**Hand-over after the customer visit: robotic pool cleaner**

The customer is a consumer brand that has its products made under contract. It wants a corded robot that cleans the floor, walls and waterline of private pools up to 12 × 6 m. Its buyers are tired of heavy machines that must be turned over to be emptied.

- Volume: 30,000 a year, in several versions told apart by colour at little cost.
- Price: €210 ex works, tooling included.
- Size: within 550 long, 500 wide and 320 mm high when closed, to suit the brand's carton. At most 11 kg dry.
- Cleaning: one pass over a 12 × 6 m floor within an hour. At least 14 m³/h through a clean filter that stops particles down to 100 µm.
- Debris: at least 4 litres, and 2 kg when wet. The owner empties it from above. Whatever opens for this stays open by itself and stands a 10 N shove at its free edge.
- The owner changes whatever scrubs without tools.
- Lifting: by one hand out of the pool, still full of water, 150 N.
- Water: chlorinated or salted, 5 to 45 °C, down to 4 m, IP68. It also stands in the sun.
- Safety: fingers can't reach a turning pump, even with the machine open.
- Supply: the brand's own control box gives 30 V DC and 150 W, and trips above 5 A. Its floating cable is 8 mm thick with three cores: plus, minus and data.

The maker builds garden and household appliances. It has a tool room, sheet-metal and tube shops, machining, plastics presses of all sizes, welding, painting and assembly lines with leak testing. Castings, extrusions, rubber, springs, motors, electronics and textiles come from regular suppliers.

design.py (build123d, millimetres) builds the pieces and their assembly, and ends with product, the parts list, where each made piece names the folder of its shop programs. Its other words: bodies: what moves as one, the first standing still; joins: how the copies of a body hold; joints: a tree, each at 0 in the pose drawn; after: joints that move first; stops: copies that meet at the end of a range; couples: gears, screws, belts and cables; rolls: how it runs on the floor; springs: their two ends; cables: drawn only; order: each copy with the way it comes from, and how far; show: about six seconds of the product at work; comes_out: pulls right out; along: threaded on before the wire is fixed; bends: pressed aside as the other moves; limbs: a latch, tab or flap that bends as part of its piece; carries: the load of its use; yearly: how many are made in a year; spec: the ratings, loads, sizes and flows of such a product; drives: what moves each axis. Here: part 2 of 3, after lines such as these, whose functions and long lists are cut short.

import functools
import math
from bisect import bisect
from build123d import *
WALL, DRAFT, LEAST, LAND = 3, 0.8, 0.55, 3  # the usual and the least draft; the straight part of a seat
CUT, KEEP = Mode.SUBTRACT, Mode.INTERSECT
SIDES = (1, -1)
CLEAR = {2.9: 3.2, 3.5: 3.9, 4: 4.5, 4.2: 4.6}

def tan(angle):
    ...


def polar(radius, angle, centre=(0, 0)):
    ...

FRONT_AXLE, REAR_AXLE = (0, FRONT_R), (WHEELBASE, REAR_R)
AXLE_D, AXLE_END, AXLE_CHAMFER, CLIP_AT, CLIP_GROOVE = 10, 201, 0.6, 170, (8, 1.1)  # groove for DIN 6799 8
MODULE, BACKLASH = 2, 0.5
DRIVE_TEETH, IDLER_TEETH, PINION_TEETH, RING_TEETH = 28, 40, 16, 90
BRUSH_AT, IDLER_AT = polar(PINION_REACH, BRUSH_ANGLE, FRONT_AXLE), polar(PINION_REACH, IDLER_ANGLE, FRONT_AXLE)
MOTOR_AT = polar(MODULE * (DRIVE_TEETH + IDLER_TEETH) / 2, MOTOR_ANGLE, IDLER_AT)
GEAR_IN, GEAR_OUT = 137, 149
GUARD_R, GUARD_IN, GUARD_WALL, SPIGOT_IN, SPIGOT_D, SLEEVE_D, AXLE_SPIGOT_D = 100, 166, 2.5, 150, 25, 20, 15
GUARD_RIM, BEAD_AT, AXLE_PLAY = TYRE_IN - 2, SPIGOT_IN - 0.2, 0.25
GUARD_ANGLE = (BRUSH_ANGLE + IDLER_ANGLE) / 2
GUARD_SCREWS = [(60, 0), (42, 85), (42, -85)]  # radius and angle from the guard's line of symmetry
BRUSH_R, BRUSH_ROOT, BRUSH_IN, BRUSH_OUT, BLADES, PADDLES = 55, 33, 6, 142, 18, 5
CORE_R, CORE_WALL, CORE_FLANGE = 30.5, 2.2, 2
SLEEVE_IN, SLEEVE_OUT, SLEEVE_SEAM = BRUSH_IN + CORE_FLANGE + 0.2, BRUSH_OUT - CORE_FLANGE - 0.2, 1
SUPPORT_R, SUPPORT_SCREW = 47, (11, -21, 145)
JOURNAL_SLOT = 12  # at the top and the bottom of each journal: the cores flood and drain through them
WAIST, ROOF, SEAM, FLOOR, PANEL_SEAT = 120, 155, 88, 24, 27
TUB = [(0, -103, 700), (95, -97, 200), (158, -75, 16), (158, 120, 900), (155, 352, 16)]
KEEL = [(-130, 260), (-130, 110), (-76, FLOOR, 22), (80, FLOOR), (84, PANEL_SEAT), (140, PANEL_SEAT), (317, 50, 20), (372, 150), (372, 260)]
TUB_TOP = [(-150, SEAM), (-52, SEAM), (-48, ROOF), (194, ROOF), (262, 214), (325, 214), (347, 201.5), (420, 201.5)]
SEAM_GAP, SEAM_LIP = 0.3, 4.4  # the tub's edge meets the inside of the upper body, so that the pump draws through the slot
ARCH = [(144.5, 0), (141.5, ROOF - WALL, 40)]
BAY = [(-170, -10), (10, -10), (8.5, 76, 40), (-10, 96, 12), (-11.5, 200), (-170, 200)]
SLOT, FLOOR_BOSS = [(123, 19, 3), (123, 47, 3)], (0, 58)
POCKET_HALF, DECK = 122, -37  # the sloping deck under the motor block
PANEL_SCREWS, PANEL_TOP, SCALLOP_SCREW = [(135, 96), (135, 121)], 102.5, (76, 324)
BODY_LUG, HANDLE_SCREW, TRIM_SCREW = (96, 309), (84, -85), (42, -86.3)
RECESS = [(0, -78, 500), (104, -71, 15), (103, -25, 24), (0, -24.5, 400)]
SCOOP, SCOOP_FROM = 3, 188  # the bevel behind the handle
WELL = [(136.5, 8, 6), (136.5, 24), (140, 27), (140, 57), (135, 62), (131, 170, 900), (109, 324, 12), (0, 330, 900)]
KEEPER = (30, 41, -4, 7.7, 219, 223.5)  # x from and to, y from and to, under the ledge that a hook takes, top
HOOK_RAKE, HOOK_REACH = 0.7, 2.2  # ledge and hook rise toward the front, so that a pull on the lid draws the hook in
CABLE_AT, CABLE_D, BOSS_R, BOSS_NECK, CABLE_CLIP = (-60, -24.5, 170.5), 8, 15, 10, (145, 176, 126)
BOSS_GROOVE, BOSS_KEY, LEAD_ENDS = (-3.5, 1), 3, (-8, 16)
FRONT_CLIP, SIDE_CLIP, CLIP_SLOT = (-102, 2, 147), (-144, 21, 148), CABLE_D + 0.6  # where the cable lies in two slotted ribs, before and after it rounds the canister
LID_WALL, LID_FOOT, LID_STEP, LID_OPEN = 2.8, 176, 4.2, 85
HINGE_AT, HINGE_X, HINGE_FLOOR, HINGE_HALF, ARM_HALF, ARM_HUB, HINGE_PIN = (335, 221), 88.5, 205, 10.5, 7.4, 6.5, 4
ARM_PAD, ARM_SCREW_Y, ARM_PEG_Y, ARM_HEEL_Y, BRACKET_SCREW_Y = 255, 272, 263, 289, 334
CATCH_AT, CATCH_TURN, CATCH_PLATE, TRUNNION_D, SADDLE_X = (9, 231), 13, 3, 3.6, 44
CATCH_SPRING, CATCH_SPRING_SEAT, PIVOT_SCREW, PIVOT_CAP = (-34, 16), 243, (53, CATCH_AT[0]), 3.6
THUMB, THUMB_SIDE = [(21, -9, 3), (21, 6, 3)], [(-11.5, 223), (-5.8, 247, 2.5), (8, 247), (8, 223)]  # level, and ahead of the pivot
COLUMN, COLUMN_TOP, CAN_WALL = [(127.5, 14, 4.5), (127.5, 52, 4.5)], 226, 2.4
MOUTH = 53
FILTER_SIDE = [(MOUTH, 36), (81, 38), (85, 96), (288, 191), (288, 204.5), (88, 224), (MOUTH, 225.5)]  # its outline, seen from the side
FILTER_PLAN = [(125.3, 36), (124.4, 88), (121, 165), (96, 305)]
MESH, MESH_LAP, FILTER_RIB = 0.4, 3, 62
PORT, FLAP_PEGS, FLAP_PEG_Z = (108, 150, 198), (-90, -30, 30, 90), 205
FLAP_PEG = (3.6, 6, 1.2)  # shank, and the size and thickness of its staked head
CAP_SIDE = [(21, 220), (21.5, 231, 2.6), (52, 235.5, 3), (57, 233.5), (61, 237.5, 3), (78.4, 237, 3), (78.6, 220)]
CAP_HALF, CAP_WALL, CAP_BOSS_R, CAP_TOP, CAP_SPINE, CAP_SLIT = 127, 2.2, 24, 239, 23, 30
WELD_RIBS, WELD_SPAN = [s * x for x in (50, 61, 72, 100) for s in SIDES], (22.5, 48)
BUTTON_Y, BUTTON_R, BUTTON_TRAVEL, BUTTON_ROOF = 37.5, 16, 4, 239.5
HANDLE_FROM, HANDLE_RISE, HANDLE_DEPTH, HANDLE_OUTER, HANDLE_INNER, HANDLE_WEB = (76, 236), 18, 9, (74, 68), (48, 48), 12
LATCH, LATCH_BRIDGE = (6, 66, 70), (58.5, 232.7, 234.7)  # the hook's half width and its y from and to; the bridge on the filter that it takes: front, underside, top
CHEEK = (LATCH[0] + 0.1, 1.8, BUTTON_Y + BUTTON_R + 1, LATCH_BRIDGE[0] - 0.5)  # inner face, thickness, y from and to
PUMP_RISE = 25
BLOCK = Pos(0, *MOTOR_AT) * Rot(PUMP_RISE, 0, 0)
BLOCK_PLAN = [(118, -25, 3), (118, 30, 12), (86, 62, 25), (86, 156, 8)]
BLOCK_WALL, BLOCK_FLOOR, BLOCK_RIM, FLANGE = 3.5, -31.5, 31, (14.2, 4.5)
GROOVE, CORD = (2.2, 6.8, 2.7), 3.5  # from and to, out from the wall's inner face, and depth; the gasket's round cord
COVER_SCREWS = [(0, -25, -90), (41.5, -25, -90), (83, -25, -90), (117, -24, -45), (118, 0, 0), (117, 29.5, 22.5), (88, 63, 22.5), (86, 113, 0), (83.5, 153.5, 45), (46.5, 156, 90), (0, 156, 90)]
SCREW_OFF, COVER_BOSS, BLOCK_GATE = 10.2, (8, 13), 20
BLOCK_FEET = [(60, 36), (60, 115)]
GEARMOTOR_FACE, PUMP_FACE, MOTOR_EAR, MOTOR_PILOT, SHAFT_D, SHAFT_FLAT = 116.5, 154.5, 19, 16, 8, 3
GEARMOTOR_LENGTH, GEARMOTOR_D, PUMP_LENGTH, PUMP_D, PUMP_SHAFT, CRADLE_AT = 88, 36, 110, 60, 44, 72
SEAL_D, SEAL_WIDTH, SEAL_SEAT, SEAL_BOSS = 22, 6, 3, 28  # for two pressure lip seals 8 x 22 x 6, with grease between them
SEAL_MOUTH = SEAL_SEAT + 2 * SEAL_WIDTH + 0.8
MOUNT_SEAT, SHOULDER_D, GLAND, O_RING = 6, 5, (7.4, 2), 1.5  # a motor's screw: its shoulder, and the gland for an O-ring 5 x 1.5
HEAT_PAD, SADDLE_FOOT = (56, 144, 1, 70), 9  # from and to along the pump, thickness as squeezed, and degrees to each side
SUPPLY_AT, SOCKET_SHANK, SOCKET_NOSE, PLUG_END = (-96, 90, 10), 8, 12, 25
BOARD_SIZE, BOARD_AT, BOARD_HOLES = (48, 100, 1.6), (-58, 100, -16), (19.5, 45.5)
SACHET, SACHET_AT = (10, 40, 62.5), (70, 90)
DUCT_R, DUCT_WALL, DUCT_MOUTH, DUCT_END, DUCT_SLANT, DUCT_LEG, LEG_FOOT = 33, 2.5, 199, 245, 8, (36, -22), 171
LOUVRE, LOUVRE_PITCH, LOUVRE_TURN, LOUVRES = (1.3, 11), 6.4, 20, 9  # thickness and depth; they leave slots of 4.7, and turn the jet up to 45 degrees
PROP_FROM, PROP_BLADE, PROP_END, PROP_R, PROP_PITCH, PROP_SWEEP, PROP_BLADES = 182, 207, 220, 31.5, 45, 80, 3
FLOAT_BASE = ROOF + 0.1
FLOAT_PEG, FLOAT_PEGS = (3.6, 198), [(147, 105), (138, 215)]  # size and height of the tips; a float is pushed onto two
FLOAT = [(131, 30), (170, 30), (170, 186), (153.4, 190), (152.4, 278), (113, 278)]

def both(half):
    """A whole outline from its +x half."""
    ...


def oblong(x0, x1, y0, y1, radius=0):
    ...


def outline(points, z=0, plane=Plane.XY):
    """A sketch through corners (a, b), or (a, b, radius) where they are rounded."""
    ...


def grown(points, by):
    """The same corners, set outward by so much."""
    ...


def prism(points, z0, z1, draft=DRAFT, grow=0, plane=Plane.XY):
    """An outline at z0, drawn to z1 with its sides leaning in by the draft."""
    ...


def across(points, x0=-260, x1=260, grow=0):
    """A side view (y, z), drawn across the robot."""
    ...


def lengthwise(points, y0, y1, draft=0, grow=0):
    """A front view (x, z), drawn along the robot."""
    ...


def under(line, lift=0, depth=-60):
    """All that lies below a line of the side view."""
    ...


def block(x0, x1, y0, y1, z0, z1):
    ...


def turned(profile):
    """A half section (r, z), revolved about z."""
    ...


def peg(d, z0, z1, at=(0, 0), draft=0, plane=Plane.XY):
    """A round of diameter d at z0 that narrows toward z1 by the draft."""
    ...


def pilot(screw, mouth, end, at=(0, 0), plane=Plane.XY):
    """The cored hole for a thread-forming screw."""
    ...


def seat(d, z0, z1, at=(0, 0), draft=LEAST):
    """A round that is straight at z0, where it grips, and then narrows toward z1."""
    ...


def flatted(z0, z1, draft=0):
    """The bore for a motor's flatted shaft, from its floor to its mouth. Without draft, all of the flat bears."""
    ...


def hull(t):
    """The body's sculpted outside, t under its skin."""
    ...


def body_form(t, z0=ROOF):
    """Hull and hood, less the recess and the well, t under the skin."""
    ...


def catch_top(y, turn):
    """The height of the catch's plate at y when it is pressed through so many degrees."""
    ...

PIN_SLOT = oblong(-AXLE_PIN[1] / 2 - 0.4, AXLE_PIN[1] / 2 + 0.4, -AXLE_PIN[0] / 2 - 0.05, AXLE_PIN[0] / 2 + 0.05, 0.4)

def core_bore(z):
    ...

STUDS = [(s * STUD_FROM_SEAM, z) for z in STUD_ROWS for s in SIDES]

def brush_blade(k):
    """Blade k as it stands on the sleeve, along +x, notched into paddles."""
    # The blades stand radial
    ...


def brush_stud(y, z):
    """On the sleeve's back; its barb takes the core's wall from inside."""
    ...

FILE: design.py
def make_brush_sleeve():
    """A bladed strip, open along one side, that is wrapped round the core and buttoned to it. A worn one is peeled off with the core in place."""
    with BuildPart() as sleeve:
        add(peg(2 * BRUSH_ROOT, SLEEVE_IN, SLEEVE_OUT))
        add([peg(2 * CORE_R, BRUSH_IN, BRUSH_OUT), block(0, BRUSH_R, -SLEEVE_SEAM / 2, SLEEVE_SEAM / 2, BRUSH_IN, BRUSH_OUT)], mode=CUT)
        add([brush_blade(k).rotate(Axis.Z, 360 / BLADES * (k + 0.5)) for k in range(BLADES)])
        add([brush_stud(y, z) for y, z in STUDS])
    return sleeve.part


def make_brush_support():
    """Built along its own z like the brushes, with x to the rear and y up."""
    x, y, z = SUPPORT_SCREW
    back, top = y - BRUSH_AT[0], z - BRUSH_AT[1]
    heel = BAY[3][0] - 0.4 - BRUSH_AT[0]  # leans on the wall of the bay when the brushes are knocked
    strut = [(-14, 30), (30, 30), (heel, 47), (heel, 55), (back, 64), (back, top + 5), (back - 6, top + 5), (4, 52, 20)]
    journal = core_bore(BRUSH_IN + 8) - 0.25
    with BuildPart() as support:
        for s in SIDES:
            add([peg(2 * SUPPORT_R, 0, s * 4, draft=2), prism(strut, 0, s * 4, 2)])
        for s in SIDES:
            add([peg(2 * SUPPORT_R - 5.4, s * 1.4, s * 5, draft=-2), prism(strut, s * 1.4, s * 5, -2, -2.4)], mode=CUT)
            add(turned([(journal - 2.2, 0), (journal + 0.15, 0), (journal, s * (BRUSH_IN + 7)), (journal - 0.6, s * (BRUSH_IN + 8)), (journal - 2, s * (BRUSH_IN + 8))]))
            add(prism(oblong(-JOURNAL_SLOT / 2, JOURNAL_SLOT / 2, -journal - 1, journal + 1), s * 1.4, s * (BRUSH_IN + 9), -DRAFT), mode=CUT)
            add(prism(oblong(back - 3, back, top - 5, top + 5), 0, s * (x + 5), LEAST))
        add(peg(2 * journal - 10, -2, 2), mode=CUT)
        add([peg(CLEAR[3.5], back - 4, back + 1, (top, s * x), plane=Plane.YZ) for s in SIDES], mode=CUT)
    return support.part


# ---------------------------------------------------------------- chassis
def deck_z(y, w):
    """The height at y of the plane that lies w over the pump's axis."""
    return MOTOR_AT[1] + (y - MOTOR_AT[0]) * tan(PUMP_RISE) + w / math.cos(math.radians(PUMP_RISE))


@functools.cache
def bay(t):
    """The room for the brushes, t into its wall."""
    return lengthwise(both(ARCH), -180, 30, grow=t).intersect(across(BAY, grow=t)).solid()


def pocket(t):
    # The hollow under the deck, t into its wall
    roof = across([(90, deck_z(90, DECK - WALL + t)), (400, deck_z(400, DECK - WALL + t)), (400, -10), (90, -10)])
    return prism(oblong(-POCKET_HALF - 2, POCKET_HALF + 2, 80, 410), 0, 200, DRAFT, t).intersect(roof).solid()


@functools.cache
def tub_form(t):
    with BuildPart() as form:
        add(prism(both(TUB), 0, 240 + t, -0.6, -t - WAIST * tan(0.6)))
        add(across(KEEL, grow=-t), mode=KEEP)
        add([bay(t), pocket(t)], mode=CUT)
    return form.part


GUARD_POSTS = [polar(r, GUARD_ANGLE + angle, FRONT_AXLE) for r, angle in GUARD_SCREWS]
FOOT_HOLES = [((BLOCK * Pos(s * x, u, DECK - WALL / 2)).position.X, (BLOCK * Pos(s * x, u, DECK - WALL / 2)).position.Y) for x, u in BLOCK_FEET for s in SIDES]


def side_bores(s):
    """The holes through one side, each with its size at the depth given."""
    bores = [(BRUSH_AT, SPIGOT_D + 0.6, 149, 0), (BRUSH_AT, SLEEVE_D + 0.2, 139, 0), (IDLER_AT, SPIGOT_D + 0.4, 150, 0), (FRONT_AXLE, AXLE_SPIGOT_D + 0.1, 150, 0), (REAR_AXLE, AXLE_D + 0.15, 150, -LEAST)]
    if s * FRONT_CLIP[0] > 0:
        bores.append((FRONT_AXLE, AXLE_D + 1, abs(FRONT_CLIP[0]) - 3, 0))  # the axle passes the cable's front rib
    through = [peg(d, s * end, s * 200, at, draft, Plane.YZ) for at, d, end, draft in bores]
    return [*through, *(pilot(4.2, s * GUARD_IN, s * 150, at, Plane.YZ) for at in GUARD_POSTS), peg(AXLE_D + 0.15, s * 118, s * 150, REAR_AXLE, plane=Plane.YZ), prism(PIN_SLOT, 157, CLIP_AT, -LEAST).moved(shaft(s, REAR_AXLE))]


def support_bores():
    x, y, z = SUPPORT_SCREW
    return [pilot(3.5, -y, 5, (s * x, z), Plane.XZ) for s in SIDES]


def duct_notch(grow=0):
    radius = DUCT_R + DUCT_WALL + 0.6 + grow
    return lengthwise(both([(radius, -radius, radius - 2), (radius + 4, 70)]), 190, 290).moved(BLOCK).intersect(across([(344, 100), (362, 100), (368, 260), (338, 260)])).solid()


def block_guides(s):
    """A fork that takes the seals' boss of a gearmotor, and so sets its pinion to the intermediate gear, and a rib beside the block."""
    y, z = MOTOR_AT
    r, side = SEAL_BOSS / 2, BLOCK_PLAN[-1][0] + BLOCK_WALL - 0.7
    slot = [(y + a, z + b, *c) for a, b, *c in both([(r - 0.2, -r - 0.4, r - 0.5), (r, 4), (r + 3.5, 10)])]
    fork = prism(oblong(s * 128.2, s * 131.4, y - 22, y + 22), PANEL_SEAT + 1, z + 9, LEAST).cut(across(slot), under(PANEL_FLOOR, 1))
    rib = prism(oblong(s * side, s * (side + 3), 240, 262), 80, 104, 1).cut(lengthwise([(s * side, 99), (s * (side + 2), 105), (s * side, 105)], 230, 270))
    return [fork, rib]


def gear_rest(s):
    """The intermediate gear stands in it, 0.7 low, until its pinion's hexagon lifts it."""
    y, z = IDLER_AT
    tips = peg(MODULE * (IDLER_TEETH + 2) + 1.4, -200, 200, IDLER_AT, plane=Plane.YZ)
    ribs = [prism(oblong(s * x - 1.1, s * x + 1.1, y - 12, y + 8), FLOOR + 1, z - 35, LEAST).cut(tips) for x in (GEAR_IN + 4, GEAR_OUT - 1.5)]
    return [*ribs, prism(oblong(s * (GEAR_IN - 3.2), s * (GEAR_IN - 0.6), y - 12, y + 8), FLOOR + 1, z - 33, LEAST)]


def cable_ribs():
    """They hold the cable ahead of the canister and over the intermediate gear; the upper body and its float keep it in their slots."""
    def slot(middle, z):
        return [(middle + a, z + b, *c) for a, b, *c in both([(CLIP_SLOT / 2, -CLIP_SLOT / 2, CABLE_D / 2), (CLIP_SLOT / 2 + 0.2, 12)])]

    top, well_front, column_front = ROOF - 0.5, WELL[0][1], COLUMN[0][1]
    x, y, z = FRONT_CLIP
    ramp = [(well_front, ROOF), (column_front, ROOF), (column_front, ROOF - 20)]  # leads the canister past
    front = prism(oblong(x - 0.7, x + 0.7, BAY[3][0], column_front - 3), top, FLOOR, -0.5).cut(across(slot(y, z)), across(ramp))
    x, y, z = SIDE_CLIP
    side = prism(oblong(x - 14, x + 10, y - 0.5, y + 0.5), top, FLOOR, -0.5).cut(lengthwise(slot(x, z), y - 5, y + 5))
    return [rib.intersect(tub_form(WALL / 2)).solid() for rib in (front, side)]


def make_chassis():
    x, y, z = SUPPORT_SCREW
    with BuildPart() as posts:
        for s in SIDES:
            add([peg(8.6, ROOF, 100, (s * BODY_LUG[0], BODY_LUG[1]), -DRAFT), *(peg(8.4, PANEL_SEAT + 12, PANEL_SEAT, (s * px, py), -DRAFT) for px, py in PANEL_SCREWS)])
            # A rib that stiffens the side; on the right its slot guides the cable
            x_cable, y_cable, z_cable = CABLE_CLIP
            add(prism(oblong(s * 137, s * 155, y_cable - 0.5, y_cable + 0.5), z_cable + 8, 33, -0.5).cut(lengthwise(oblong(s * x_cable - 4.3, s * x_cable + 4.3, z_cable - 6, 150, 4), 170, 182)))
            add([*block_guides(s), *gear_rest(s)])
        add(pocket(WALL / 2), mode=CUT)
        add(cable_ribs())
        # A cradle for the neck of the cable's boss, with a slot for its key
        x_boss, y_boss, z_boss = CABLE_AT
        add(prism(oblong(x_boss - BOSS_NECK - 0.6, x_boss + BOSS_NECK + 0.6, y_boss - 0.3, y_boss + 2.7), ROOF - 1, z_boss - 6).cut(peg(2 * BOSS_NECK, 10, 40, (x_boss, z_boss), plane=Plane.XZ)))
        add(prism(oblong(x_boss - BOSS_KEY / 2, x_boss + BOSS_KEY / 2, y_boss - 2, y_boss + 5), z_boss - BOSS_NECK - BOSS_KEY, z_boss, -3, 0.1), mode=CUT)
        # A kerb that the canister stands in
        add(prism(both(COLUMN), FLOOR + 1, FLOOR + 9, grow=2.6).cut(prism(both(COLUMN), FLOOR, FLOOR + 10, -4, 0.2), block(-140, 140, 0, 24, 0, 50)))
    with BuildPart() as lip:
        add(prism(both(TUB), 80, 220, 0, SEAM_LIP).cut(prism(both(TUB), 80, 220, 0, -1.5)))
        add(under(TUB_TOP).cut(under(TUB_TOP, -WALL)), mode=KEEP)
        add([block(-150, 150, -150, 420, 0, 300), block(-200, 200, -150, -62, 0, 300), block(-200, 200, 258, 420, 0, 300)], mode=CUT)
        add(hull(WALL + SEAM_GAP), mode=KEEP)
    with BuildPart() as chassis:
        add(tub_form(0))
        add(tub_form(WALL), mode=CUT)
        add(block(-260, 260, -150, 420, 30, 300).cut(under(TUB_TOP), bay(WALL + 0.02).cut(block(-200, 200, -45, 50, -20, 300))), mode=CUT)
        add(block(-200, 200, 200, 420, 170, 230).cut(hull(WALL + SEAM_GAP)), mode=CUT)
        add(lip.part)
        add(posts.part)
        add([prism(both(SLOT), FLOOR - 1, FLOOR + 4, 3), prism(both(RECESS), ROOF - 5, ROOF + 1, 0, -(SCOOP_FROM - ROOF) * tan(1)), duct_notch()], mode=CUT)
        # Under the floor: a boss behind the slot and two guides
        add([peg(17, FLOOR + 0.5, FLOOR - 2.5, FLOOR_BOSS, 20).cut(peg(11, FLOOR, FLOOR - 3, FLOOR_BOSS, -10)), peg(4.4, FLOOR + 0.5, FLOOR - 3, FLOOR_BOSS, 2)])
        add([prism(oblong(s * 77 - 1, s * 77 + 1, 50, 66), FLOOR + 0.5, FLOOR - 3, 5) for s in SIDES])
        for s in SIDES:
            add([peg(9, s * 156.5, s * GUARD_IN, at, DRAFT, Plane.YZ) for at in GUARD_POSTS] + [peg(16.4, s * 154, s * (CLIP_AT - AXLE_PLAY), REAR_AXLE, DRAFT, Plane.YZ)])
            add(prism(PIN_SLOT, 154, CLIP_AT - AXLE_PLAY, LEAST, 2.6).moved(shaft(s, REAR_AXLE)))
            add(side_bores(s), mode=CUT)
            add(lengthwise([(s * x - 3.7, z - 3.7, 3.5), (s * x + 3.7, z - 3.7, 3.5), (s * x + 4, ROOF - 2), (s * x - 4, ROOF - 2)], y, -10))
            add(prism(oblong(s * x - 1.7, s * x + 1.7, y + 2.4, -7), ROOF + 1, z + 3.4), mode=CUT)
            add(peg(7.8, PANEL_TOP, deck_z(SCALLOP_SCREW[1], DECK) - 2.2, (s * SCALLOP_SCREW[0], SCALLOP_SCREW[1]), -DRAFT))
            add(pilot(3.5, PANEL_TOP, PANEL_TOP + 22, (s * SCALLOP_SCREW[0], SCALLOP_SCREW[1])), mode=CUT)
            add([pilot(4.2, ROOF, ROOF - 16, (s * BODY_LUG[0], BODY_LUG[1])), peg(4.2, ROOF - 15, 100, (s * BODY_LUG[0], BODY_LUG[1]), -DRAFT)], mode=CUT)
            add([pilot(3.5, PANEL_SEAT, PANEL_SEAT + 13, (s * px, py)) for px, py in PANEL_SCREWS], mode=CUT)
            add([peg(CLEAR[4.2], ROOF - 5, ROOF + 1, (s * px, py)) for px, py in (HANDLE_SCREW, TRIM_SCREW)], mode=CUT)
        add(support_bores(), mode=CUT)
        add([prism(oblong(px - 2.3, px + 2.3, py - 2.9, py + 2.9, 2.2), deck_z(py, DECK) - 7, deck_z(py, DECK) + 3, 0) for px, py in FOOT_HOLES], mode=CUT)
    return chassis.part


PANEL = [(142, 85, 14), (142, 316, 10)]
PANEL_WALL, FINS, RUNNERS = 2.5, (-27, -9, 9, 27), (-75, 75)
PANEL_FLOOR = [(60, PANEL_SEAT), (140, PANEL_SEAT), (360, PANEL_SEAT + 220 * 23 / 177)]
SCALLOPS = [(160, 380), (160, 314), (116, 314, 3), (104, 321, 10), (76, 296, 30), (48, 321, 10), (28, 321, 10), (0, 296, 30)]


def scalloped(t):
    """What lies behind the panel's wavy rear wall, t into that wall."""
    return prism(both(SCALLOPS), 10, PANEL_TOP - PANEL_WALL + t, 3, t)


def make_base_panel():
    half = POCKET_HALF - 1.5
    with BuildPart() as rear:
        add(scalloped(PANEL_WALL))
        add(prism(oblong(-half, half, 290, 340, 5), PANEL_TOP, 20, -LEAST), mode=KEEP)
        add(scalloped(0), mode=CUT)
        add(under(PANEL_FLOOR, -PANEL_WALL), mode=CUT)
    with BuildPart() as panel:
        add(prism(both(PANEL), 10, 70, 0))
        add(under(PANEL_FLOOR, -0.05), mode=KEEP)
        add([under(PANEL_FLOOR, -PANEL_WALL), scalloped(0)], mode=CUT)
        add(rear.part)
        for x in FINS:
            add(across([(147, 26.5), (150, 24.8), (222, 24, 25), (290, 43), (290, 45.5)]).intersect(prism(oblong(x - 1.3, x + 1.3, 140, 300), 48, 15, 1)))
        for x in RUNNERS:
            add(across([(103, 26), (107, 22.8), (140, 22.8), (228, 34.2), (232, 38), (140, 26)]).intersect(prism(oblong(x - 1.1, x + 1.1, 90, 240), 40, 15, 1)))
        for s in SIDES:
            add([peg(CLEAR[3.5], 20, 30, (s * x, y)) for x, y in PANEL_SCREWS] + [peg(CLEAR[3.5], PANEL_TOP - 4, PANEL_TOP + 1, (s * SCALLOP_SCREW[0], SCALLOP_SCREW[1]))], mode=CUT)
            # Drains the hollow under the deck
            add(prism(oblong(s * 38 - 3, s * 38 + 3, 304, 314, 2.5), 40, 52, 0), mode=CUT)
    return panel.part


def make_left_float():
    # Closed-cell foam that fills the room between hull and well, and stands on the chassis
    with BuildPart() as foam:
        add(prism(FLOAT, FLOAT_BASE, 250, LEAST))
        add(body_form(WALL), mode=KEEP)
        add([peg(FLOAT_PEG[0] - 0.6, FLOAT_PEG[1] - 2, 250, at, -DRAFT) for at in FLOAT_PEGS], mode=CUT)
    return foam.part


def make_right_float():
    with BuildPart() as foam:
        add(make_left_float().mirror(Plane.YZ))
    return foam.part


def make_supply_lead():
    """The length of the floating cable that its boss is moulded onto."""
    with BuildPart() as lead_:
        add(peg(CABLE_D, *LEAD_ENDS))
    return lead_.part


def make_cable_boss():
    """Strain relief, bonded to the cable's jacket. Its neck sits in the wall of the recess, and its inner flange takes the cable's pull. z points forward."""
    bore, (back, front) = CABLE_D / 2, BOSS_GROOVE
    neck = [(BOSS_R, back - 0.8), (BOSS_R - 1.4, back), (BOSS_NECK, back), (BOSS_NECK, front), (BOSS_R - 1.4, front), (BOSS_R, front + 0.8)]
    with BuildPart() as boss:
        add(turned([(bore, -7), (BOSS_R, -7, 0.6), *neck, (BOSS_R - 0.4, 4.5, 2), (10, 7.5, 2), (9, 19, 1.5), (6.2, 19), (6, 14), (bore, 14)]))
        add(block(-BOSS_KEY / 2, BOSS_KEY / 2, -BOSS_NECK - BOSS_KEY, -bore - 1, back - 1, front + 1))
        with PolarLocations(0, 4):
            add(lengthwise([(8, 4), (BOSS_R - 1, 4), (BOSS_R - 1.5, 8, 1.5), (8, 14)], -1, 1))
    return boss.part


# ---------------------------------------------------------------- hinges and catch, built with the lid shut
ARM_BACK = polar(ARM_HUB, LID_OPEN, HINGE_AT)
ARM_KNEE = polar(18, LID_OPEN + 90 - LEAST, ARM_BACK)
ARM_TOP = [(258, ARM_PAD), (ARM_HEEL_Y + 6, ARM_PAD, 8), (*ARM_KNEE, 3), ARM_BACK]
ARM_UNDER = [(HINGE_AT[0], HINGE_AT[1] - ARM_HUB + 0.2), (309, 217.5, 14), (283, 240.5, 8), (258, 246)]


def make_hinge_arm():
    with BuildPart() as arm:
        add([across(ARM_TOP + ARM_UNDER, -9, 9), peg(2 * ARM_HUB, -9, 9, HINGE_AT, plane=Plane.YZ)])
        add(prism(oblong(-ARM_HALF, ARM_HALF, 250, 350), 214, 260, LEAST), mode=KEEP)
        add(arm_channel(0), mode=CUT)
        add([peg(HINGE_PIN + 0.25, -9, 9, HINGE_AT, plane=Plane.YZ), peg(CLEAR[3.5], ARM_PAD - 4, ARM_PAD + 1, (0, ARM_SCREW_Y)), peg(2.2, ARM_PAD - 4, ARM_PAD + 1, (0, ARM_PEG_Y))], mode=CUT)
    return arm.part


def arm_channel(t):
    """The hollow under the arm's web, t into its walls."""
    roof = across([(240, ARM_PAD), *ARM_TOP[1:], (360, ARM_BACK[1] - 2), (360, 190), (240, 190)], grow=t - 2.5)
    return prism(oblong(2.3 - ARM_HALF, ARM_HALF - 2.3, 245, 355), 205, 260, LEAST, t).intersect(roof).solid()


BRACKET_BACK, BRACKET_TOP, BRACKET_WALL, BRACKET_BOSS = HINGE_AT[0] + ARM_HUB, 236, 3.5, HINGE_FLOOR + 11
BRACKET_BORE = HINGE_PIN - 0.1  # holds the pin until the walls of the body's notch shut it in


def bracket_room(t):
    back = BRACKET_BACK - (HINGE_AT[1] - HINGE_FLOOR - BRACKET_WALL) * tan(LEAST)
    return prism(oblong(-ARM_HALF - 0.25, ARM_HALF + 0.25, 318, back), HINGE_FLOOR + BRACKET_WALL - t, 250, -LEAST, t)


def make_hinge_bracket():
    """The lid's weight leans the arm on its rear wall, past centre."""
    half = HINGE_HALF - 0.15
    with BuildPart() as bracket:
        add(prism(oblong(-half, half, 326.5, BRACKET_BACK + BRACKET_WALL, 1), HINGE_FLOOR, BRACKET_TOP, -LEAST))
        add(bracket_room(0), mode=CUT)
        add(peg(7.4, HINGE_FLOOR + 1, BRACKET_BOSS, (0, BRACKET_SCREW_Y), DRAFT))
        add([peg(BRACKET_BORE, -12, 12, HINGE_AT, plane=Plane.YZ), pilot(3.5, HINGE_FLOOR, BRACKET_BOSS + 1, (0, BRACKET_SCREW_Y))], mode=CUT)
    return bracket.part


def thumb_pad(t):
    """The part of the catch that stands out of the lid, t under its skin."""
    return prism(both(THUMB), CATCH_AT[1] - t, 255, 2, -t).intersect(across(THUMB_SIDE, grow=-t)).solid()


def make_lid_catch():
    """Its web hangs behind the well's front wall and closes the gap over it, so that the pump doesn't draw there."""
    y, z = CATCH_AT
    low, high = z - CATCH_PLATE / 2, z + CATCH_PLATE / 2
    x0, x1, _, lip, ledge, _ = KEEPER
    front, face, barb, half = THUMB[0][1] - 0.6, lip + 0.8, lip - HOOK_REACH, SADDLE_X - 0.4
    hook = [(face, z), (face - 0.2, ledge - 0.65), (barb, ledge - 0.65 + HOOK_RAKE), (barb, ledge - 1.4), (face, 208), (face + 1.4, 208), (face + 2.6, 216), (face + 2.8, z)]
    with BuildPart() as catch:
        add(prism(both([(26.5, front, 2), (26.5, face), (x1 - 1.5, face), (x1 - 1.5, y - 2.4), (half, y - 2.4), (half, y + 3), (x1 - 2, 19.5, 2), (28, 19.5, 2), (24, 12.5, 2)]), low, high, 0))
        add(prism(oblong(-half, half, face, face + 2.2), z, 213, LEAST))
        # Arched apron under the front edge, and the thumb pad
        arch = lengthwise(both([(23, 221), (14, 225.5, 12)]), front - 1, front + 4)
        add(prism(oblong(-26.5, 26.5, front, face + 1, 2), z, 222).cut(prism(oblong(-24.3, 24.3, front + 2.2, face + 2), low, 220, -DRAFT), across([(-2, 221), (4, 226.5), (face + 3, 226.5), (face + 3, 221)]), arch))
        add(thumb_pad(0))
        add(thumb_pad(2), mode=CUT)
        for x in (-25.4, 0, 25.4):
            add(across([(y, z), (y, 219), (12.3, low), (12.3, z)]).intersect(prism(oblong(x - 0.9, x + 0.9, 0, 15), z, 215)))
        for s in SIDES:
            add(across(hook).intersect(prism(oblong(s * (x0 + 1), s * (x1 - 2), 0, 15), z, 206, 0.6)))
            add(across([(y + 1, z), (y + 1, 212), (13.5, 224), (18.5, 228), (18.5, z)]).intersect(prism(oblong(s * (x1 - 4.2), s * (x1 - 2), 0, 20), z, 210, 0.6)))
            add(peg(TRUNNION_D, s * x1, s * (SADDLE_X + 4), CATCH_AT, plane=Plane.YZ))
        add(peg(3.6, z, high + 2.5, CATCH_SPRING, 5))
    return catch.part

def make_pivot_cap():
    # Holds a pivot of the catch in its saddle; one shape for both sides
    x = PIVOT_SCREW[0] - SADDLE_X
    with BuildPart() as cap:
        add(prism([(0, -4, 1), (x + 4, -4, 3.5), (x + 4, 4, 3.5), (0, 4, 1)], 0, -PIVOT_CAP, 1))
        add(peg(TRUNNION_D + 0.3, -1, 4.6, plane=Plane.YZ), mode=CUT)
        add(peg(CLEAR[2.9], -5, 1, (x, 0)), mode=CUT)
    return cap.part


def make_spring(outer, wire, length):
    with BuildPart() as spring:
        add(turned([(outer / 2 - wire, 0), (outer / 2, 0), (outer / 2, length), (outer / 2 - wire, length)]))
    return spring.part


CATCH_COIL = (5.6, 0.6, CATCH_SPRING_SEAT - catch_top(0, 0))  # outside, wire, fitted length
BUTTON_COIL = (9, 0.8, BUTTON_ROOF - COLUMN_TOP)


def make_catch_spring():
    return make_spring(*CATCH_COIL)


def make_button_spring():
    return make_spring(*BUTTON_COIL)


# ---------------------------------------------------------------- canister
def column_form(t):
    return prism(both(COLUMN), FLOOR + WALL - t, COLUMN_TOP - t, LEAST, -t)


def column_back(z):
    return COLUMN[1][1] - (z - FLOOR - WALL) * tan(LEAST)


COLLAR, COLLAR_END, COLLAR_WALL = [(119.2, 42.4), (119.2, 219.5)], 68, 1.7  # at its end
COLLAR_PADS, PAD_END, PAD_PLAY, LIP = (40, 100), 60, 0.4, (3.65, 6.5, 1.1)  # the lip's reach, length and thickness


def collar_ring(outer, inner, y0, y1, draft=0):
    """Between two outlines set out from the collar's end, from y0 to y1."""
    return lengthwise(both(COLLAR), y0, y1, -draft, outer).cut(lengthwise(both(COLLAR), y0, y1, draft, inner))


def collar_pads():
    """Ribs that centre the filter's mouth round the seal; those above and below are its stop."""
    root = column_back(COLUMN_TOP) - 1
    pads = [lengthwise(oblong(s * (COLLAR[0][0] - 1), s * (COLLAR[0][0] + 4), z - 1.1, z + 1.1), root - 2, PAD_END, 1) for z in (70, 130, 190) for s in SIDES]
    with BuildPart() as ribs:
        add(pads + [lengthwise(oblong(s * x - 1.1, s * x + 1.1, z0, z1), root, PAD_END, 1) for x in COLLAR_PADS for s in SIDES for z0, z1 in ((36.5, COLLAR[0][1] + 1), (COLLAR[1][1] - 1, 224.8))])
        add(block(-130, 130, MOUTH, 70, 0, 250).cut(filter_form(CAN_WALL + PAD_PLAY)), mode=CUT)
        add(lengthwise(both(COLLAR), PAD_END, root - 3, -35, 1.4), mode=KEEP)
    return ribs.part


def weld_tongues(play):
    return [prism(oblong(x - 0.6, x + 0.6, WELD_SPAN[0] + 2, WELD_SPAN[1] - 3), COLUMN_TOP + 1, COLUMN_TOP - 0.9, 5, play) for x in WELD_RIBS]


def make_filter_support(staked=True):
    # The inlet column, with its port, the collar that the filter slides onto, and pegs that are staked over the flap
    half, low, high = PORT
    d, head, thick = FLAP_PEG
    neck = MOUTH + FLAP_THICK
    stake = [peg(d, 1 - MOUTH, -neck), peg(head, -neck, -neck - thick)] if staked else [seat(d, 1 - MOUTH, -neck - thick * (head / d) ** 2)]
    with BuildPart() as collar:
        add([collar_ring(0, -COLLAR_WALL, COLLAR_END, column_back(COLUMN_TOP) - 1, 1), collar_pads()])
        add(lengthwise(oblong(-half, half, low, FLAP_PEG_Z, 3), column_back(COLUMN_TOP) - 1, MOUTH, 1, 5))
        add([solid.moved(Plane.XZ.location * Pos(x, FLAP_PEG_Z)) for x in FLAP_PEGS for solid in stake])
    with BuildPart() as support:
        add(column_form(0))
        add(collar.part)
        add(column_form(CAN_WALL), mode=CUT)
        add(lengthwise(oblong(-half, half, low, high, 2), 46, MOUTH + 1, -3), mode=CUT)
        add([peg(5.3, COLUMN_TOP - 4, COLUMN_TOP + 1, (0, BUTTON_Y)), *weld_tongues(0.1)], mode=CUT)
    return support.part


def make_filter_seal():
    """Grips the collar's end; its lip wipes the inside of the filter's mouth, and is drawn as moulded, 0.4 into it."""
    reach, length, thick = LIP
    end, inner = COLLAR_END + thick, -COLLAR_WALL + 0.1
    section = [(inner - thick, end), (thick - 0.1, end), (thick + 0.1, end - 2.4), (reach, end - length - 0.4), (reach - 1, end - length - 0.9), (-0.1, end - 3), (-0.1, COLLAR_END), (inner, COLLAR_END), (inner, end - 6), (inner - thick, end - 6)]
    rings = [outline(grown(both(COLLAR), by), -y, Plane.XZ).edges() for by, y in section]
    faces = [Face.make_surface_from_curves(a, b) for ring, after in zip(rings, rings[1:] + rings[:1]) for a, b in zip(ring, after)]
    with BuildPart() as seal:
        add(Solid(Shell(faces)).fix())
    return seal.part


FLAP_SIZE, FLAP_THICK, FLAP_HOLE = (PORT[0] + 4, PORT[1] - 4, FLAP_PEG_Z + 5), 1, FLAP_PEG[0] + 0.1


def make_inlet_flap():
    # Keeps the debris in when the pump stops
    half, low, high = FLAP_SIZE
    with BuildPart() as flap:
        with BuildSketch():
            RectangleRounded(2 * half, high - low, 3, align=(Align.CENTER, Align.MIN))
            with Locations([(x, FLAP_PEG_Z - low) for x in FLAP_PEGS]):
                Circle(FLAP_HOLE / 2, mode=CUT)
        extrude(amount=FLAP_THICK)
    return flap.part


def filter_form(t):
    """The filter's outside, t under its skin."""
    side = [(MOUTH - t if y < MOUTH + 5 else y, z) for y, z, _ in grown(FILTER_SIDE, -t)]
    return across(side).intersect(prism(both(FILTER_PLAN), 0, 260, 0, -t)).solid()


def wall_plane(a, b, way):
    """The inner face of a wall of the filter that runs from a to b, with y along it and z outward."""
    along = (Vector(b) - Vector(a)).normalized()
    out = Vector(way).cross(along)
    return Plane(Vector(a) - out * CAN_WALL, x_dir=along.cross(out), z_dir=out)


TOP_PLANE = wall_plane((0, *FILTER_SIDE[5]), (0, *FILTER_SIDE[4]), (1, 0, 0))
BOTTOM_PLANE = wall_plane((0, *FILTER_SIDE[2]), (0, *FILTER_SIDE[3]), (-1, 0, 0))
FLANKS = [wall_plane((*a, 0), (*b, 0), (0, 0, -1)) for a, b in zip(FILTER_PLAN[1:], FILTER_PLAN[2:])]
TOP_MESH = both([(121, 1), (117.8, 77), (96.6, 196.5)])
BOTTOM_MESH = both([(120.6, 8), (117.8, 88), (97, 216)])
SIDE_MESH = [(-220.8, 2), (-213.6, 76), (-137, 76), (-102.5, 2)]
REAR_MESH = [(-213.3, 1.5), (-205.6, 82), (-175.5, 82), (-138, 1.5)]


def flank_places(plane):
    """Where a mesh lies in the left and in the right wall."""
    other = Plane((-plane.origin.X, plane.origin.Y, 0), x_dir=plane.x_dir, z_dir=(plane.z_dir.X, -plane.z_dir.Y, 0))
    return [plane.location, other.location * Pos(0, 0, -MESH)]


def make_mesh(shape):
    """Woven polyester, 100 micron."""
    with BuildPart() as mesh:
        extrude(outline(shape), MESH, (0, 0, 1))
    return mesh.part


def make_top_mesh():
    return make_mesh(TOP_MESH)


def make_bottom_mesh():
    return make_mesh(BOTTOM_MESH)


def make_side_mesh():
    return make_mesh(SIDE_MESH)


def make_rear_mesh():
    return make_mesh(REAR_MESH)


def meshes():
    sides = [make_mesh(shape).moved(place) for shape, plane in zip((SIDE_MESH, REAR_MESH), FLANKS) for place in flank_places(plane)]
    return [make_top_mesh().moved(TOP_PLANE.location), make_bottom_mesh().moved(BOTTOM_PLANE.location), *sides]


def make_filter_frame():
    """Moulded over its six meshes."""
    with BuildPart() as windows:
        for shape, plane, draft in ((TOP_MESH, TOP_PLANE, 8), (BOTTOM_MESH, BOTTOM_PLANE, 28)):
            ribs = [prism(oblong(x - half, x + half, -5, 230), -1, 4, 5, 0, plane) for x, half in ((-FILTER_RIB, 3), (0, 4.5), (FILTER_RIB, 3))]
            add(prism(shape, MESH / 2, CAN_WALL + 0.5, -draft, -MESH_LAP, plane).cut(*ribs))
        for shape, plane in zip((SIDE_MESH, REAR_MESH), FLANKS):
            add(prism(shape, MESH / 2, CAN_WALL + 0.5, -12, -MESH_LAP, plane))
        mirror(about=Plane.YZ)
    with BuildPart() as frame:
        add(filter_form(0))
        add(filter_form(CAN_WALL), mode=CUT)
        add(windows.part, mode=CUT)
        for x, half in ((-FILTER_RIB, 2.4), (0, 3.9), (FILTER_RIB, 2.4)):
            add(prism(oblong(x - half, x + half, 1, 199, half - 0.2), CAN_WALL - 0.5, CAN_WALL + 1.6, 25, 0, TOP_PLANE))
        # Two keels, whose ends rest on the motor block
        keel = [(y, deck_z(y, BLOCK_RIM + WALL + up)) for y, up in ((200, 2), (252, 0), (264, 0), (282, 8), (120, 8))]
        add([across(keel).intersect(prism(oblong(s * FILTER_RIB - 1.4, s * FILTER_RIB + 1.4, 110, 290), 195, 105, LEAST)).solid() for s in SIDES])
        add(meshes(), mode=CUT)
        # The button's hook takes a bridge outside the seal
        half, hook, _ = LATCH
        add(prism(oblong(-half - 2.8, half + 2.8, LATCH_BRIDGE[0], hook - 0.2), FILTER_SIDE[5][1], LATCH_BRIDGE[2]).cut(bridge_opening()))
    return frame.part


def bridge_opening():
    return lengthwise(oblong(-LATCH[0] - 0.7, LATCH[0] + 0.7, FILTER_SIDE[6][1] - 0.1, LATCH_BRIDGE[1] + 0.1), MOUTH, LATCH[1], LEAST)


def cap_form(t):
    with BuildPart() as form:
        add(across(CAP_SIDE, grow=-t))
        add(prism(oblong(-CAP_HALF, CAP_HALF, 16, 84), COLUMN_TOP - t, 250, 12, -t), mode=KEEP)
        spine = lengthwise(both([(CAP_SPINE, COLUMN_TOP), (CAP_SPINE - 2.5, CAP_TOP - 0.5, 2.6)]), BUTTON_Y, 80, grow=-t).fuse(block(t + 1 - CAP_SPINE, CAP_SPINE - t - 1, BUTTON_Y, 80, COLUMN_TOP - t, COLUMN_TOP + t + 1))
        add(spine.intersect(across([(20, 220), (20, 245), (CAP_SIDE[-2][0] - 0.1, 245), CAP_SIDE[-1]], grow=-t)).solid())
        for y, radius, top in ((BUTTON_Y, CAP_BOSS_R, CAP_TOP), (63, 15, CAP_TOP + 1.5)):
            add(turned([(0, COLUMN_TOP - t), (radius - t, COLUMN_TOP - t), (radius - 2.5 - t, top - t, 3.5 - t), (0, top - t)]).moved(Pos(0, y)))
        # A flat on the front of the button's boss lets the pressed catch pass
        add(prism(oblong(-140, 140, COLUMN[0][1] + 1, 100), COLUMN_TOP - t, 250, 3, -t), mode=KEEP)
    return form.part


HANDLE_PLANE = Plane((0, *HANDLE_FROM), x_dir=(1, 0, 0), z_dir=(0, -tan(HANDLE_RISE), 1))


def handle_ring(t):
    """The handle seen from above, between two ellipses about its root, t under its sides."""
    def oval(size, outward):
        wires = [Wire.make_ellipse(size[0] + outward * by, size[1] + outward * by, Plane((0, HANDLE_FROM[0], z))) for z, by in ((225, 25 * tan(3) - t), (265, -15 * tan(3) - t))]
        return Solid.make_loft(wires, ruled=True)

    return oval(HANDLE_OUTER, 1).cut(oval(HANDLE_INNER, -1))


def handle_web(depth):
    """The flat band along the handle's root, down to so far under its top."""
    plan = prism(oblong(-HANDLE_INNER[0] - 1.2, HANDLE_INNER[0] + 1.2, HANDLE_FROM[0] + 1, HANDLE_FROM[0] + HANDLE_WEB), 250, 180, -LEAST)
    return plan.intersect(prism(oblong(-90, 90, -30, 90), depth, 0, 0, plane=HANDLE_PLANE)).solid()


def bridge_gate():
    """The notch in the cap's rear wall that the filter's bridge passes."""
    return prism(oblong(-LATCH[0] - 3.4, LATCH[0] + 3.4, 72, 80), LATCH_BRIDGE[2] + 0.4, COLUMN_TOP - 1, -3)


def hook_cheek(s):
    """A rib beside the button's hook, with a lead-in. The two keep the hook in line with the filter's bridge."""
    x, thick, y0, y1 = CHEEK
    rib = prism(oblong(s * x, s * (x + thick), y0, y1), CAP_TOP + 1, COLUMN_TOP + 0.5, LEAST)
    bevel = lengthwise(both([(x + 0.9, COLUMN_TOP), (x, COLUMN_TOP + 2.5)]), y0 - 1, y1 + 1)
    return rib.cut(bevel).intersect(cap_form(CAP_WALL / 2)).solid()


def make_support_cap():
    # The handle is moulded with the cap and does not fold
    with BuildPart() as handle:
        add(handle_ring(0))
        add(prism(oblong(-90, 90, -2, 90), -HANDLE_DEPTH, 0, 0, plane=HANDLE_PLANE), mode=KEEP)
        add(handle_ring(CAP_WALL).intersect(prism(oblong(-90, 90, -5, 90), -12, -2.5, 0, plane=HANDLE_PLANE)), mode=CUT)
        add(handle_web(-2.5))
        # Under the web's ends the ring's wall leans the other way
        ends = [prism([(s * (HANDLE_INNER[0] - x), HANDLE_FROM[0] + y) for x, y in ((1.8, 1), (0.2, 1), (1.6, HANDLE_WEB), (3.2, HANDLE_WEB))], 240, COLUMN_TOP, LEAST) for s in SIDES]
        add([end.intersect(prism(oblong(-90, 90, -30, 90), -HANDLE_DEPTH, -1, 0, plane=HANDLE_PLANE)).solid() for end in ends])
    with BuildPart() as cap:
        add(cap_form(0))
        add(handle.part)
        add(cap_form(CAP_WALL), mode=CUT)
        # Ribs that carry the handle, welded into the grooves in the top of the column
        add([prism(oblong(x - 0.8, x + 0.8, WELD_SPAN[0], HANDLE_FROM[0] + 1.5), 240, COLUMN_TOP, LEAST).intersect(cap_form(CAP_WALL / 2)).solid() for x in WELD_RIBS])
        add(weld_tongues(0))
        add([hook_cheek(s) for s in SIDES])
        add(peg(2 * BUTTON_R + 0.6, 233, 245, (0, BUTTON_Y)), mode=CUT)
        add([Solid.make_sphere(30, Plane((0, 66, CAP_TOP + 30.7))), bridge_gate()], mode=CUT)
        slit = lengthwise([(CAP_BOSS_R - 0.6, 229), (CAP_BOSS_R - 3, CAP_TOP - 1, 2.4), (BUTTON_R + 1.5, CAP_TOP - 0.8), (BUTTON_R + 1.5, 245), (30, 245), (30, 229)], -2, 2).intersect(prism(oblong(10, 32, -0.5, 0.5), 228, 246, -1)).solid()
        add([slit.moved(Pos(0, BUTTON_Y) * Rot(0, 0, s * CAP_SLIT - 90)) for s in SIDES], mode=CUT)
    return cap.part


def make_release_button():
    half, y0, y1 = LATCH
    under_cap, foot = CAP_TOP - CAP_WALL, COLUMN_TOP + BUTTON_TRAVEL
    arm, tip = LATCH_BRIDGE[1] - 0.2, LATCH_BRIDGE[2] + 0.3
    leg = [(BUTTON_R - 1, under_cap), (BUTTON_R + 2, under_cap), (BUTTON_R + 2.2, arm), (y0 - BUTTON_Y, arm), (y0 - BUTTON_Y, tip), (y0 - BUTTON_Y + 0.8, tip), (y1 - BUTTON_Y, arm - 0.8), (y1 - BUTTON_Y, foot), (BUTTON_R - 1, foot)]
    with BuildPart() as button:
        add(turned([(0, 242.6), (8, 242.6, 20), (BUTTON_R - 0.1, 241.3, 1), (BUTTON_R, under_cap), (BUTTON_R + 1.5, under_cap), (BUTTON_R + 1.5, under_cap - 2), (BUTTON_R - 0.3, under_cap - 2), (BUTTON_R - 0.5, foot), (BUTTON_R - 2.1, foot), (BUTTON_R - 2.3, BUTTON_ROOF), (0, BUTTON_ROOF)]))
        add(peg(5, BUTTON_ROOF + 1, COLUMN_TOP - 4, draft=LEAST).cut(peg(2, BUTTON_ROOF - 1, COLUMN_TOP - 5, draft=-LEAST)))
        add(across(leg).intersect(prism(oblong(-half, half, 0, 40), foot, 240, LEAST)))
        for y, reach in ((-7, 10), (0, 13), (7, 10)):
            add(prism([(-reach, y), (0, y - 1.1), (reach, y), (0, y + 1.1)], 241.2, 244, -10), mode=CUT)
    return button.part


# ---------------------------------------------------------------- motor block, in its own frame
MOUNTS = [Plane((s * GEARMOTOR_FACE, 0, 0), x_dir=(0, 1, 0), z_dir=(s, 0, 0)) for s in SIDES] + [Plane((0, PUMP_FACE, 0), x_dir=(1, 0, 0), z_dir=(0, 1, 0))]
MOTOR_HOLES = [(s * MOTOR_EAR, 0) for s in SIDES]
COVER_PLACES = [Pos(s * x, u) * Rot(0, 0, 90 + s * (angle - 90)) for x, u, angle in COVER_SCREWS for s in SIDES if x or s > 0]
COVER_HOLES = [tuple((place * Pos(SCREW_OFF, 0)).position)[:2] for place in COVER_PLACES]
BOARD_POSTS = [(BOARD_AT[0] + a * BOARD_HOLES[0], BOARD_AT[1] + b * BOARD_HOLES[1]) for a in SIDES for b in SIDES]


def block_form(t):
    """The dry room, t into its wall."""
    return prism(both(BLOCK_PLAN), BLOCK_RIM + 5 - t, BLOCK_FLOOR - t, DRAFT, t + (5 - t) * tan(DRAFT))


def band(inner, outer, z0, z1, draft=0):
    """A ring that follows the block's rim."""
    return prism(both(BLOCK_PLAN), z0, z1, draft, outer).cut(prism(both(BLOCK_PLAN), z0, z1, -draft, inner))


def block_bores():
    """For each motor: the bore for its pilot, the seat of its seals with shoulder and lead-in, and its screws' holes with their glands."""
    gland, depth = GLAND
    shaft_way = turned([(0, -1), (MOTOR_PILOT / 2, -1), (MOTOR_PILOT / 2, SEAL_SEAT), (SEAL_D / 2, SEAL_SEAT), (SEAL_D / 2, SEAL_MOUTH - 1), (SEAL_D / 2 + 0.5, SEAL_MOUTH), (0, SEAL_MOUTH)])
    screw_way = turned([(0, -1), (SHOULDER_D / 2 + 0.1, -1), (SHOULDER_D / 2 + 0.1, MOUNT_SEAT - depth), (gland / 2, MOUNT_SEAT - depth), (gland / 2, MOUNT_SEAT - 0.4), (gland / 2 + 0.2, MOUNT_SEAT), (0, MOUNT_SEAT)])
    bores = [[shaft_way.moved(plane.location), *(screw_way.moved(plane.location * Pos(*at)) for at in MOTOR_HOLES)] for plane in MOUNTS]
    bores[2] += [pilot(4.2, -LEG_FOOT, -LEG_FOOT + 12.5, (s * DUCT_LEG[0], DUCT_LEG[1]), Plane.XZ) for s in SIDES]
    return bores


def supply_bore(cored=False):
    """M16 x 1.5 for the supply socket."""
    return peg(14 if cored else 16, SUPPLY_AT[0] - 3, -BLOCK_PLAN[-1][0] + 2, SUPPLY_AT[1:], DRAFT * cored, Plane.YZ)


def cradles(root):
    """Ribs from the floor or the cover round each motor's can. Under water the cans prop the two apart."""
    ribs = []
    for plane, d in zip(MOUNTS, (GEARMOTOR_D, GEARMOTOR_D, PUMP_D)):
        rib = prism(oblong(-0.35 * d, 0.35 * d, -1.2, 1.2), root, math.copysign(0.3 * d, root)).moved(Pos(plane.origin - plane.z_dir * CRADLE_AT) * Rot(0, 0, 90 * plane.z_dir.X))
        ribs.append(rib.cut(peg(d + 0.2, 0, -CRADLE_AT - 5, plane=plane)))
    return ribs


def cover_boss(place):
    """Hangs under the flange, tied to the wall by a rib; over a motor's mount it is a lug, which the slide there can form."""
    d, depth = COVER_BOSS
    foot = BLOCK_RIM - depth
    if min((place.position - plane.origin).length for plane in MOUNTS) < MOTOR_EAR:
        lug = prism([(1, -3.6), (SCREW_OFF + 3.6, -3.48, 3.2), (SCREW_OFF + 3.6, 3.48, 3.2), (1, 3.6)], BLOCK_RIM, 10, LEAST)
        return lug.intersect(lengthwise([(0, 40), (0, foot - 0.6), (19, foot + 0.2), (19, 40)], -5, 5)).solid().moved(place)
    return peg(d - 0.4, BLOCK_RIM, foot, (SCREW_OFF, 0), DRAFT).fuse(prism(oblong(1, SCREW_OFF, -1.4, 1.4), BLOCK_RIM, foot)).moved(place)


def make_block_housing(cored=False):
    """cored: as moulded, before the socket's hole is tapped."""
    outer = BLOCK_FLOOR - BLOCK_WALL
    with BuildPart() as housing:
        add(block_form(BLOCK_WALL))
        levels = ((FLANGE[0], BLOCK_RIM), (FLANGE[0] - 0.1, BLOCK_RIM - FLANGE[1] + 0.3), (1, BLOCK_RIM - FLANGE[1]))
        add(Solid.make_loft([outline(grown(both(BLOCK_PLAN), by), z).outer_wire() for by, z in levels], ruled=True))
        add(block(-150, 150, -50, 190, BLOCK_RIM, 50), mode=CUT)
        add([cover_boss(place) for place in COVER_PLACES])
        for plane in MOUNTS:
            add([peg(SEAL_BOSS, 2, SEAL_MOUTH, draft=DRAFT, plane=plane), *(peg(11.4, 2, MOUNT_SEAT, at, DRAFT, plane) for at in MOTOR_HOLES)])
        add([peg(8.6, -PUMP_FACE - 2, -LEG_FOOT, (s * DUCT_LEG[0], DUCT_LEG[1]), DRAFT, Plane.XZ) for s in SIDES])
        add(peg(23.5, -BLOCK_PLAN[-1][0] - 1, SUPPLY_AT[0], SUPPLY_AT[1:], DRAFT, Plane.YZ))
        add(block_form(0), mode=CUT)
        # For each motor, two lands for its ears and a cradle for its can
        add(cradles(BLOCK_FLOOR - 1))
        for plane in MOUNTS:
            up = plane.y_dir.Z
            land = [(0, 4 * up), (2.5, 4 * up), (2.5, (BLOCK_FLOOR - 1) * up), (-0.4, (BLOCK_FLOOR - 1) * up), (0, -4 * up)]
            add([prism([(y, z) for z, y in land], x - 3.5, x + 3.5, 0, plane=Plane(plane.location * Plane.YZ.location)) for x, _ in MOTOR_HOLES])
        add(band(*GROOVE[:2], BLOCK_RIM + 1, BLOCK_RIM - GROOVE[2]), mode=CUT)
        with Locations(both(BLOCK_FEET)):
            add([peg(10, outer + 1, DECK, draft=DRAFT), peg(9, BLOCK_FLOOR - 1, -20, draft=DRAFT)])
            add(pilot(4.2, DECK, -22.5), mode=CUT)
        with Locations(BOARD_POSTS):
            add(peg(6.6, BLOCK_FLOOR - 1, BOARD_AT[2], draft=DRAFT))
            add(pilot(2.9, BOARD_AT[2], BLOCK_FLOOR + 1), mode=CUT)
        holder = oblong(SACHET_AT[0] - SACHET[0] / 2, SACHET_AT[0] + SACHET[0] / 2, SACHET_AT[1] - SACHET[1] / 2, SACHET_AT[1] + SACHET[1] / 2)
        add(prism(holder, BLOCK_FLOOR - 1, -18, grow=2.2).cut(prism(holder, BLOCK_FLOOR, -17, -DRAFT, 0.1)))
        with Locations(COVER_HOLES):
            add(pilot(3.5, BLOCK_RIM, BLOCK_RIM - 11.5), mode=CUT)
        add([supply_bore(cored), *(bore for group in block_bores() for bore in group)], mode=CUT)
    return housing.part


SADDLE_R = PUMP_D / 2 + HEAT_PAD[2]
TROUGH = oblong(-SADDLE_R - WALL - 2.5, SADDLE_R + WALL + 2.5, HEAT_PAD[0], HEAT_PAD[1])
CROSS_RIBS = (-3, 24, 67, 113)


def pump_round(radius, u0, u1):
    return peg(2 * radius, -u0, -u1, plane=Plane.XZ)


def make_block_cover():
    """Its saddle comes down round the pump's can, and the water in the troughs beside it takes the motor's heat."""
    top, half = BLOCK_RIM + WALL, TROUGH[1][0]
    u0, u1, *_ = HEAT_PAD
    with BuildPart() as troughs:
        add(prism(TROUGH, top, SADDLE_FOOT + WALL))
        add(pump_round(SADDLE_R + WALL - 0.2, u0 - 1, u1 + 1), mode=CUT)
    with BuildPart() as cover:
        add(prism(both(BLOCK_PLAN), BLOCK_RIM, top, DRAFT, FLANGE[0] + 2.3))
        add([band(-2.3, -0.3, BLOCK_RIM + 1, BLOCK_RIM - 4, DRAFT).cut(prism(oblong(-24, 24, 150, 160), BLOCK_RIM + 2, BLOCK_RIM - 8, -DRAFT)), band(FLANGE[0] + 0.3, FLANGE[0] + 2.3, BLOCK_RIM, BLOCK_RIM - FLANGE[1], DRAFT)])
        # A notch in the skirt clears the housing's gate
        add(prism(oblong(BLOCK_GATE - 4, BLOCK_GATE + 4, -45, -35), BLOCK_RIM, BLOCK_RIM - 6, -5), mode=CUT)
        add([prism(oblong(s * (half + 0.5), s * (half + 2.5), -24, 155), BLOCK_RIM + 1, BLOCK_RIM - 7) for s in SIDES])
        add([prism(oblong(-117, 117, u - 1, u + 1), BLOCK_RIM + 1, BLOCK_RIM - 7).intersect(prism(both(BLOCK_PLAN), top, 0, DRAFT, -0.5)).solid() for u in CROSS_RIBS])
        add(prism(TROUGH, BLOCK_RIM + 1, SADDLE_FOOT, grow=WALL))
        add([troughs.part, pump_round(SADDLE_R, u0, u1), pump_round(PUMP_D / 2 + 0.1, u0 - 5, u1 + 5)], mode=CUT)
        # The ribs go on over the saddle
        add([prism(oblong(-half - 12, half + 12, u - 1.1, u + 1.1), SADDLE_FOOT, top + 4, LEAST).intersect(troughs.part.fuse(block(-60, 60, u0, u1, top - 1, 50))).solid() for u in CROSS_RIBS[2:]])
        add(cradles(BLOCK_RIM + 1)[:2])
        with Locations(COVER_HOLES):
            add(peg(CLEAR[3.5], BLOCK_RIM - 1, BLOCK_RIM + 4), mode=CUT)
    return cover.part


def make_heat_pad():
    """As it lies, squeezed between can and saddle."""
    u0, u1, _, angle = HEAT_PAD
    with BuildPart() as pad:
        add(pump_round(SADDLE_R, u0 + 1, u1 - 1))
        add(pump_round(PUMP_D / 2, u0, u1), mode=CUT)
        add(lengthwise(both([(0, 0), polar(50, 90 - angle), (0, 60)]), u0, u1), mode=KEEP)
    return pad.part


def make_block_gasket():
    """A round cord of 50 Shore A at its free size; groove and cover squeeze it by 23 per cent, with 1.3 N a millimetre."""
    path = outline(grown(both(BLOCK_PLAN), (GROOVE[0] + GROOVE[1]) / 2), BLOCK_RIM - GROOVE[2] / 2).outer_wire()
    with BuildPart() as gasket:
        with BuildSketch(Plane(path @ 0, z_dir=path % 0)):
            Circle(CORD / 2)
        sweep(path=path)
    return gasket.part


def motor_case(length, d):
    """A bought motor with a two-eared flange on z = 0, its pilot above, and two tabs at its rear."""
    with BuildPart() as case:
        add([prism(oblong(-MOTOR_EAR - 4, MOTOR_EAR + 4, -4, 4, 3.5), -6, 0, 0), peg(d, -2.5, 7 - length), peg(d - 2, 7 - length, 4 - length), peg(14, 4 - length, -length)])
        add([peg(MOTOR_PILOT - 0.1, -3, SEAL_SEAT - 1), peg(MOTOR_PILOT - 0.1, SEAL_SEAT - 1, SEAL_SEAT - 0.4, draft=45)])
        add([block(s * 12 - 0.4, s * 12 + 0.4, -2.4, 2.4, -length, 5 - length) for s in SIDES])
        add([peg(SHAFT_D + 0.1, -25, 4), *(peg(4, -7, 1, at) for at in MOTOR_HOLES)], mode=CUT)
    return case.part


def motor_shaft(length, flat):
    """Its end is chamfered and its flat runs out in a ramp, so that it passes the seals' lips."""
    with BuildPart() as shaft:
        add([peg(SHAFT_D, -24.9, length - 1.5), peg(SHAFT_D, length - 1.5, length, draft=25)])
        add([lengthwise([(SHAFT_FLAT, length + 1), (SHAFT_FLAT, length - flat), (5, length - flat - 3.5), (5, length + 1)], -5, 5), peg(4, length - 11, length + 1)], mode=CUT)
    return shaft.part


GEARMOTOR_SHAFT = GEAR_OUT - 2 - GEARMOTOR_FACE


def make_shaft_seal():
    rim = SEAL_D / 2 + 0.15
    with BuildPart() as seal:
        add(turned([(SHAFT_D / 2, 0), (rim - 0.4, 0), (rim, 0.8), (rim, SEAL_WIDTH), (9.5, SEAL_WIDTH), (9.5, 2), (6.5, 2), (6.5, SEAL_WIDTH - 1), (SHAFT_D / 2, SEAL_WIDTH - 1)]))
    return seal.part


def make_control_board():
    width, length, thickness = BOARD_SIZE
    with BuildPart() as board:
        with BuildSketch():
            RectangleRounded(width, length, 2)
            with GridLocations(2 * BOARD_HOLES[0], 2 * BOARD_HOLES[1], 2, 2):
                Circle(1.6, mode=CUT)
        extrude(amount=thickness)
    return board.part


def make_sachet():
    with BuildPart() as sachet:
        Box(*SACHET, align=(Align.CENTER, Align.CENTER, Align.MIN))
        fillet(sachet.edges(), 3)
    return sachet.part


# ---------------------------------------------------------------- pump, built along its axis z with y down
PUMP = BLOCK * Rot(-90, 0, 0)


def blade(top, bottom, inner=6.5, outer=PROP_R, sweep=PROP_SWEEP):
    """A left-handed helicoid between two heights over the pitch helix: a positive turn about z drives the water out along z."""
    angles = [sweep * (k / 6 - 0.5) for k in range(7)]
    sections = [outline(oblong(inner, outer, bottom, top), plane=Plane.XZ).outer_wire().moved(Pos(0, 0, PROP_BLADE + 5 + PROP_PITCH * a / 360) * Rot(0, 0, -a)) for a in angles]
    return Solid.make_loft(sections)


def make_propeller():
    tip = PUMP_FACE + PUMP_SHAFT
    with BuildPart() as propeller:
        add(turned([(0, PROP_FROM), (6.6, PROP_FROM), (7.1, PROP_BLADE - 3), (6.95, PROP_END - 1.5), (6, PROP_END), (0, PROP_END)]))
        with PolarLocations(0, PROP_BLADES):
            add(blade(1.2, -1.2))
        add([flatted(tip, PROP_FROM, LEAST), peg(CLEAR[4], tip - 1, tip + 4), peg(8.6, tip + WALL, PROP_END + 1, draft=-LEAST)], mode=CUT)
    return propeller.part


DUCT_LEGS = [(s * DUCT_LEG[0], -DUCT_LEG[1]) for s in SIDES]
DUCT_FACE = Plane((0, 0, DUCT_END), x_dir=(1, 0, 0), z_dir=(0, tan(DUCT_SLANT), 1))


def louvre(k):
    """The section of louvre k, as (y, z): its outer edge, then its inner one."""
    half, depth = LOUVRE[0] / 2 / math.cos(math.radians(LOUVRE_TURN)), LOUVRE[1]
    y = (k - (LOUVRES - 1) / 2) * LOUVRE_PITCH - depth * tan(LOUVRE_TURN) / 2
    z, inner = DUCT_END - y * tan(DUCT_SLANT), y + depth * tan(LOUVRE_TURN)
    return [(y - half, z), (y + half, z), (inner + half, z - depth), (inner - half, z - depth)]
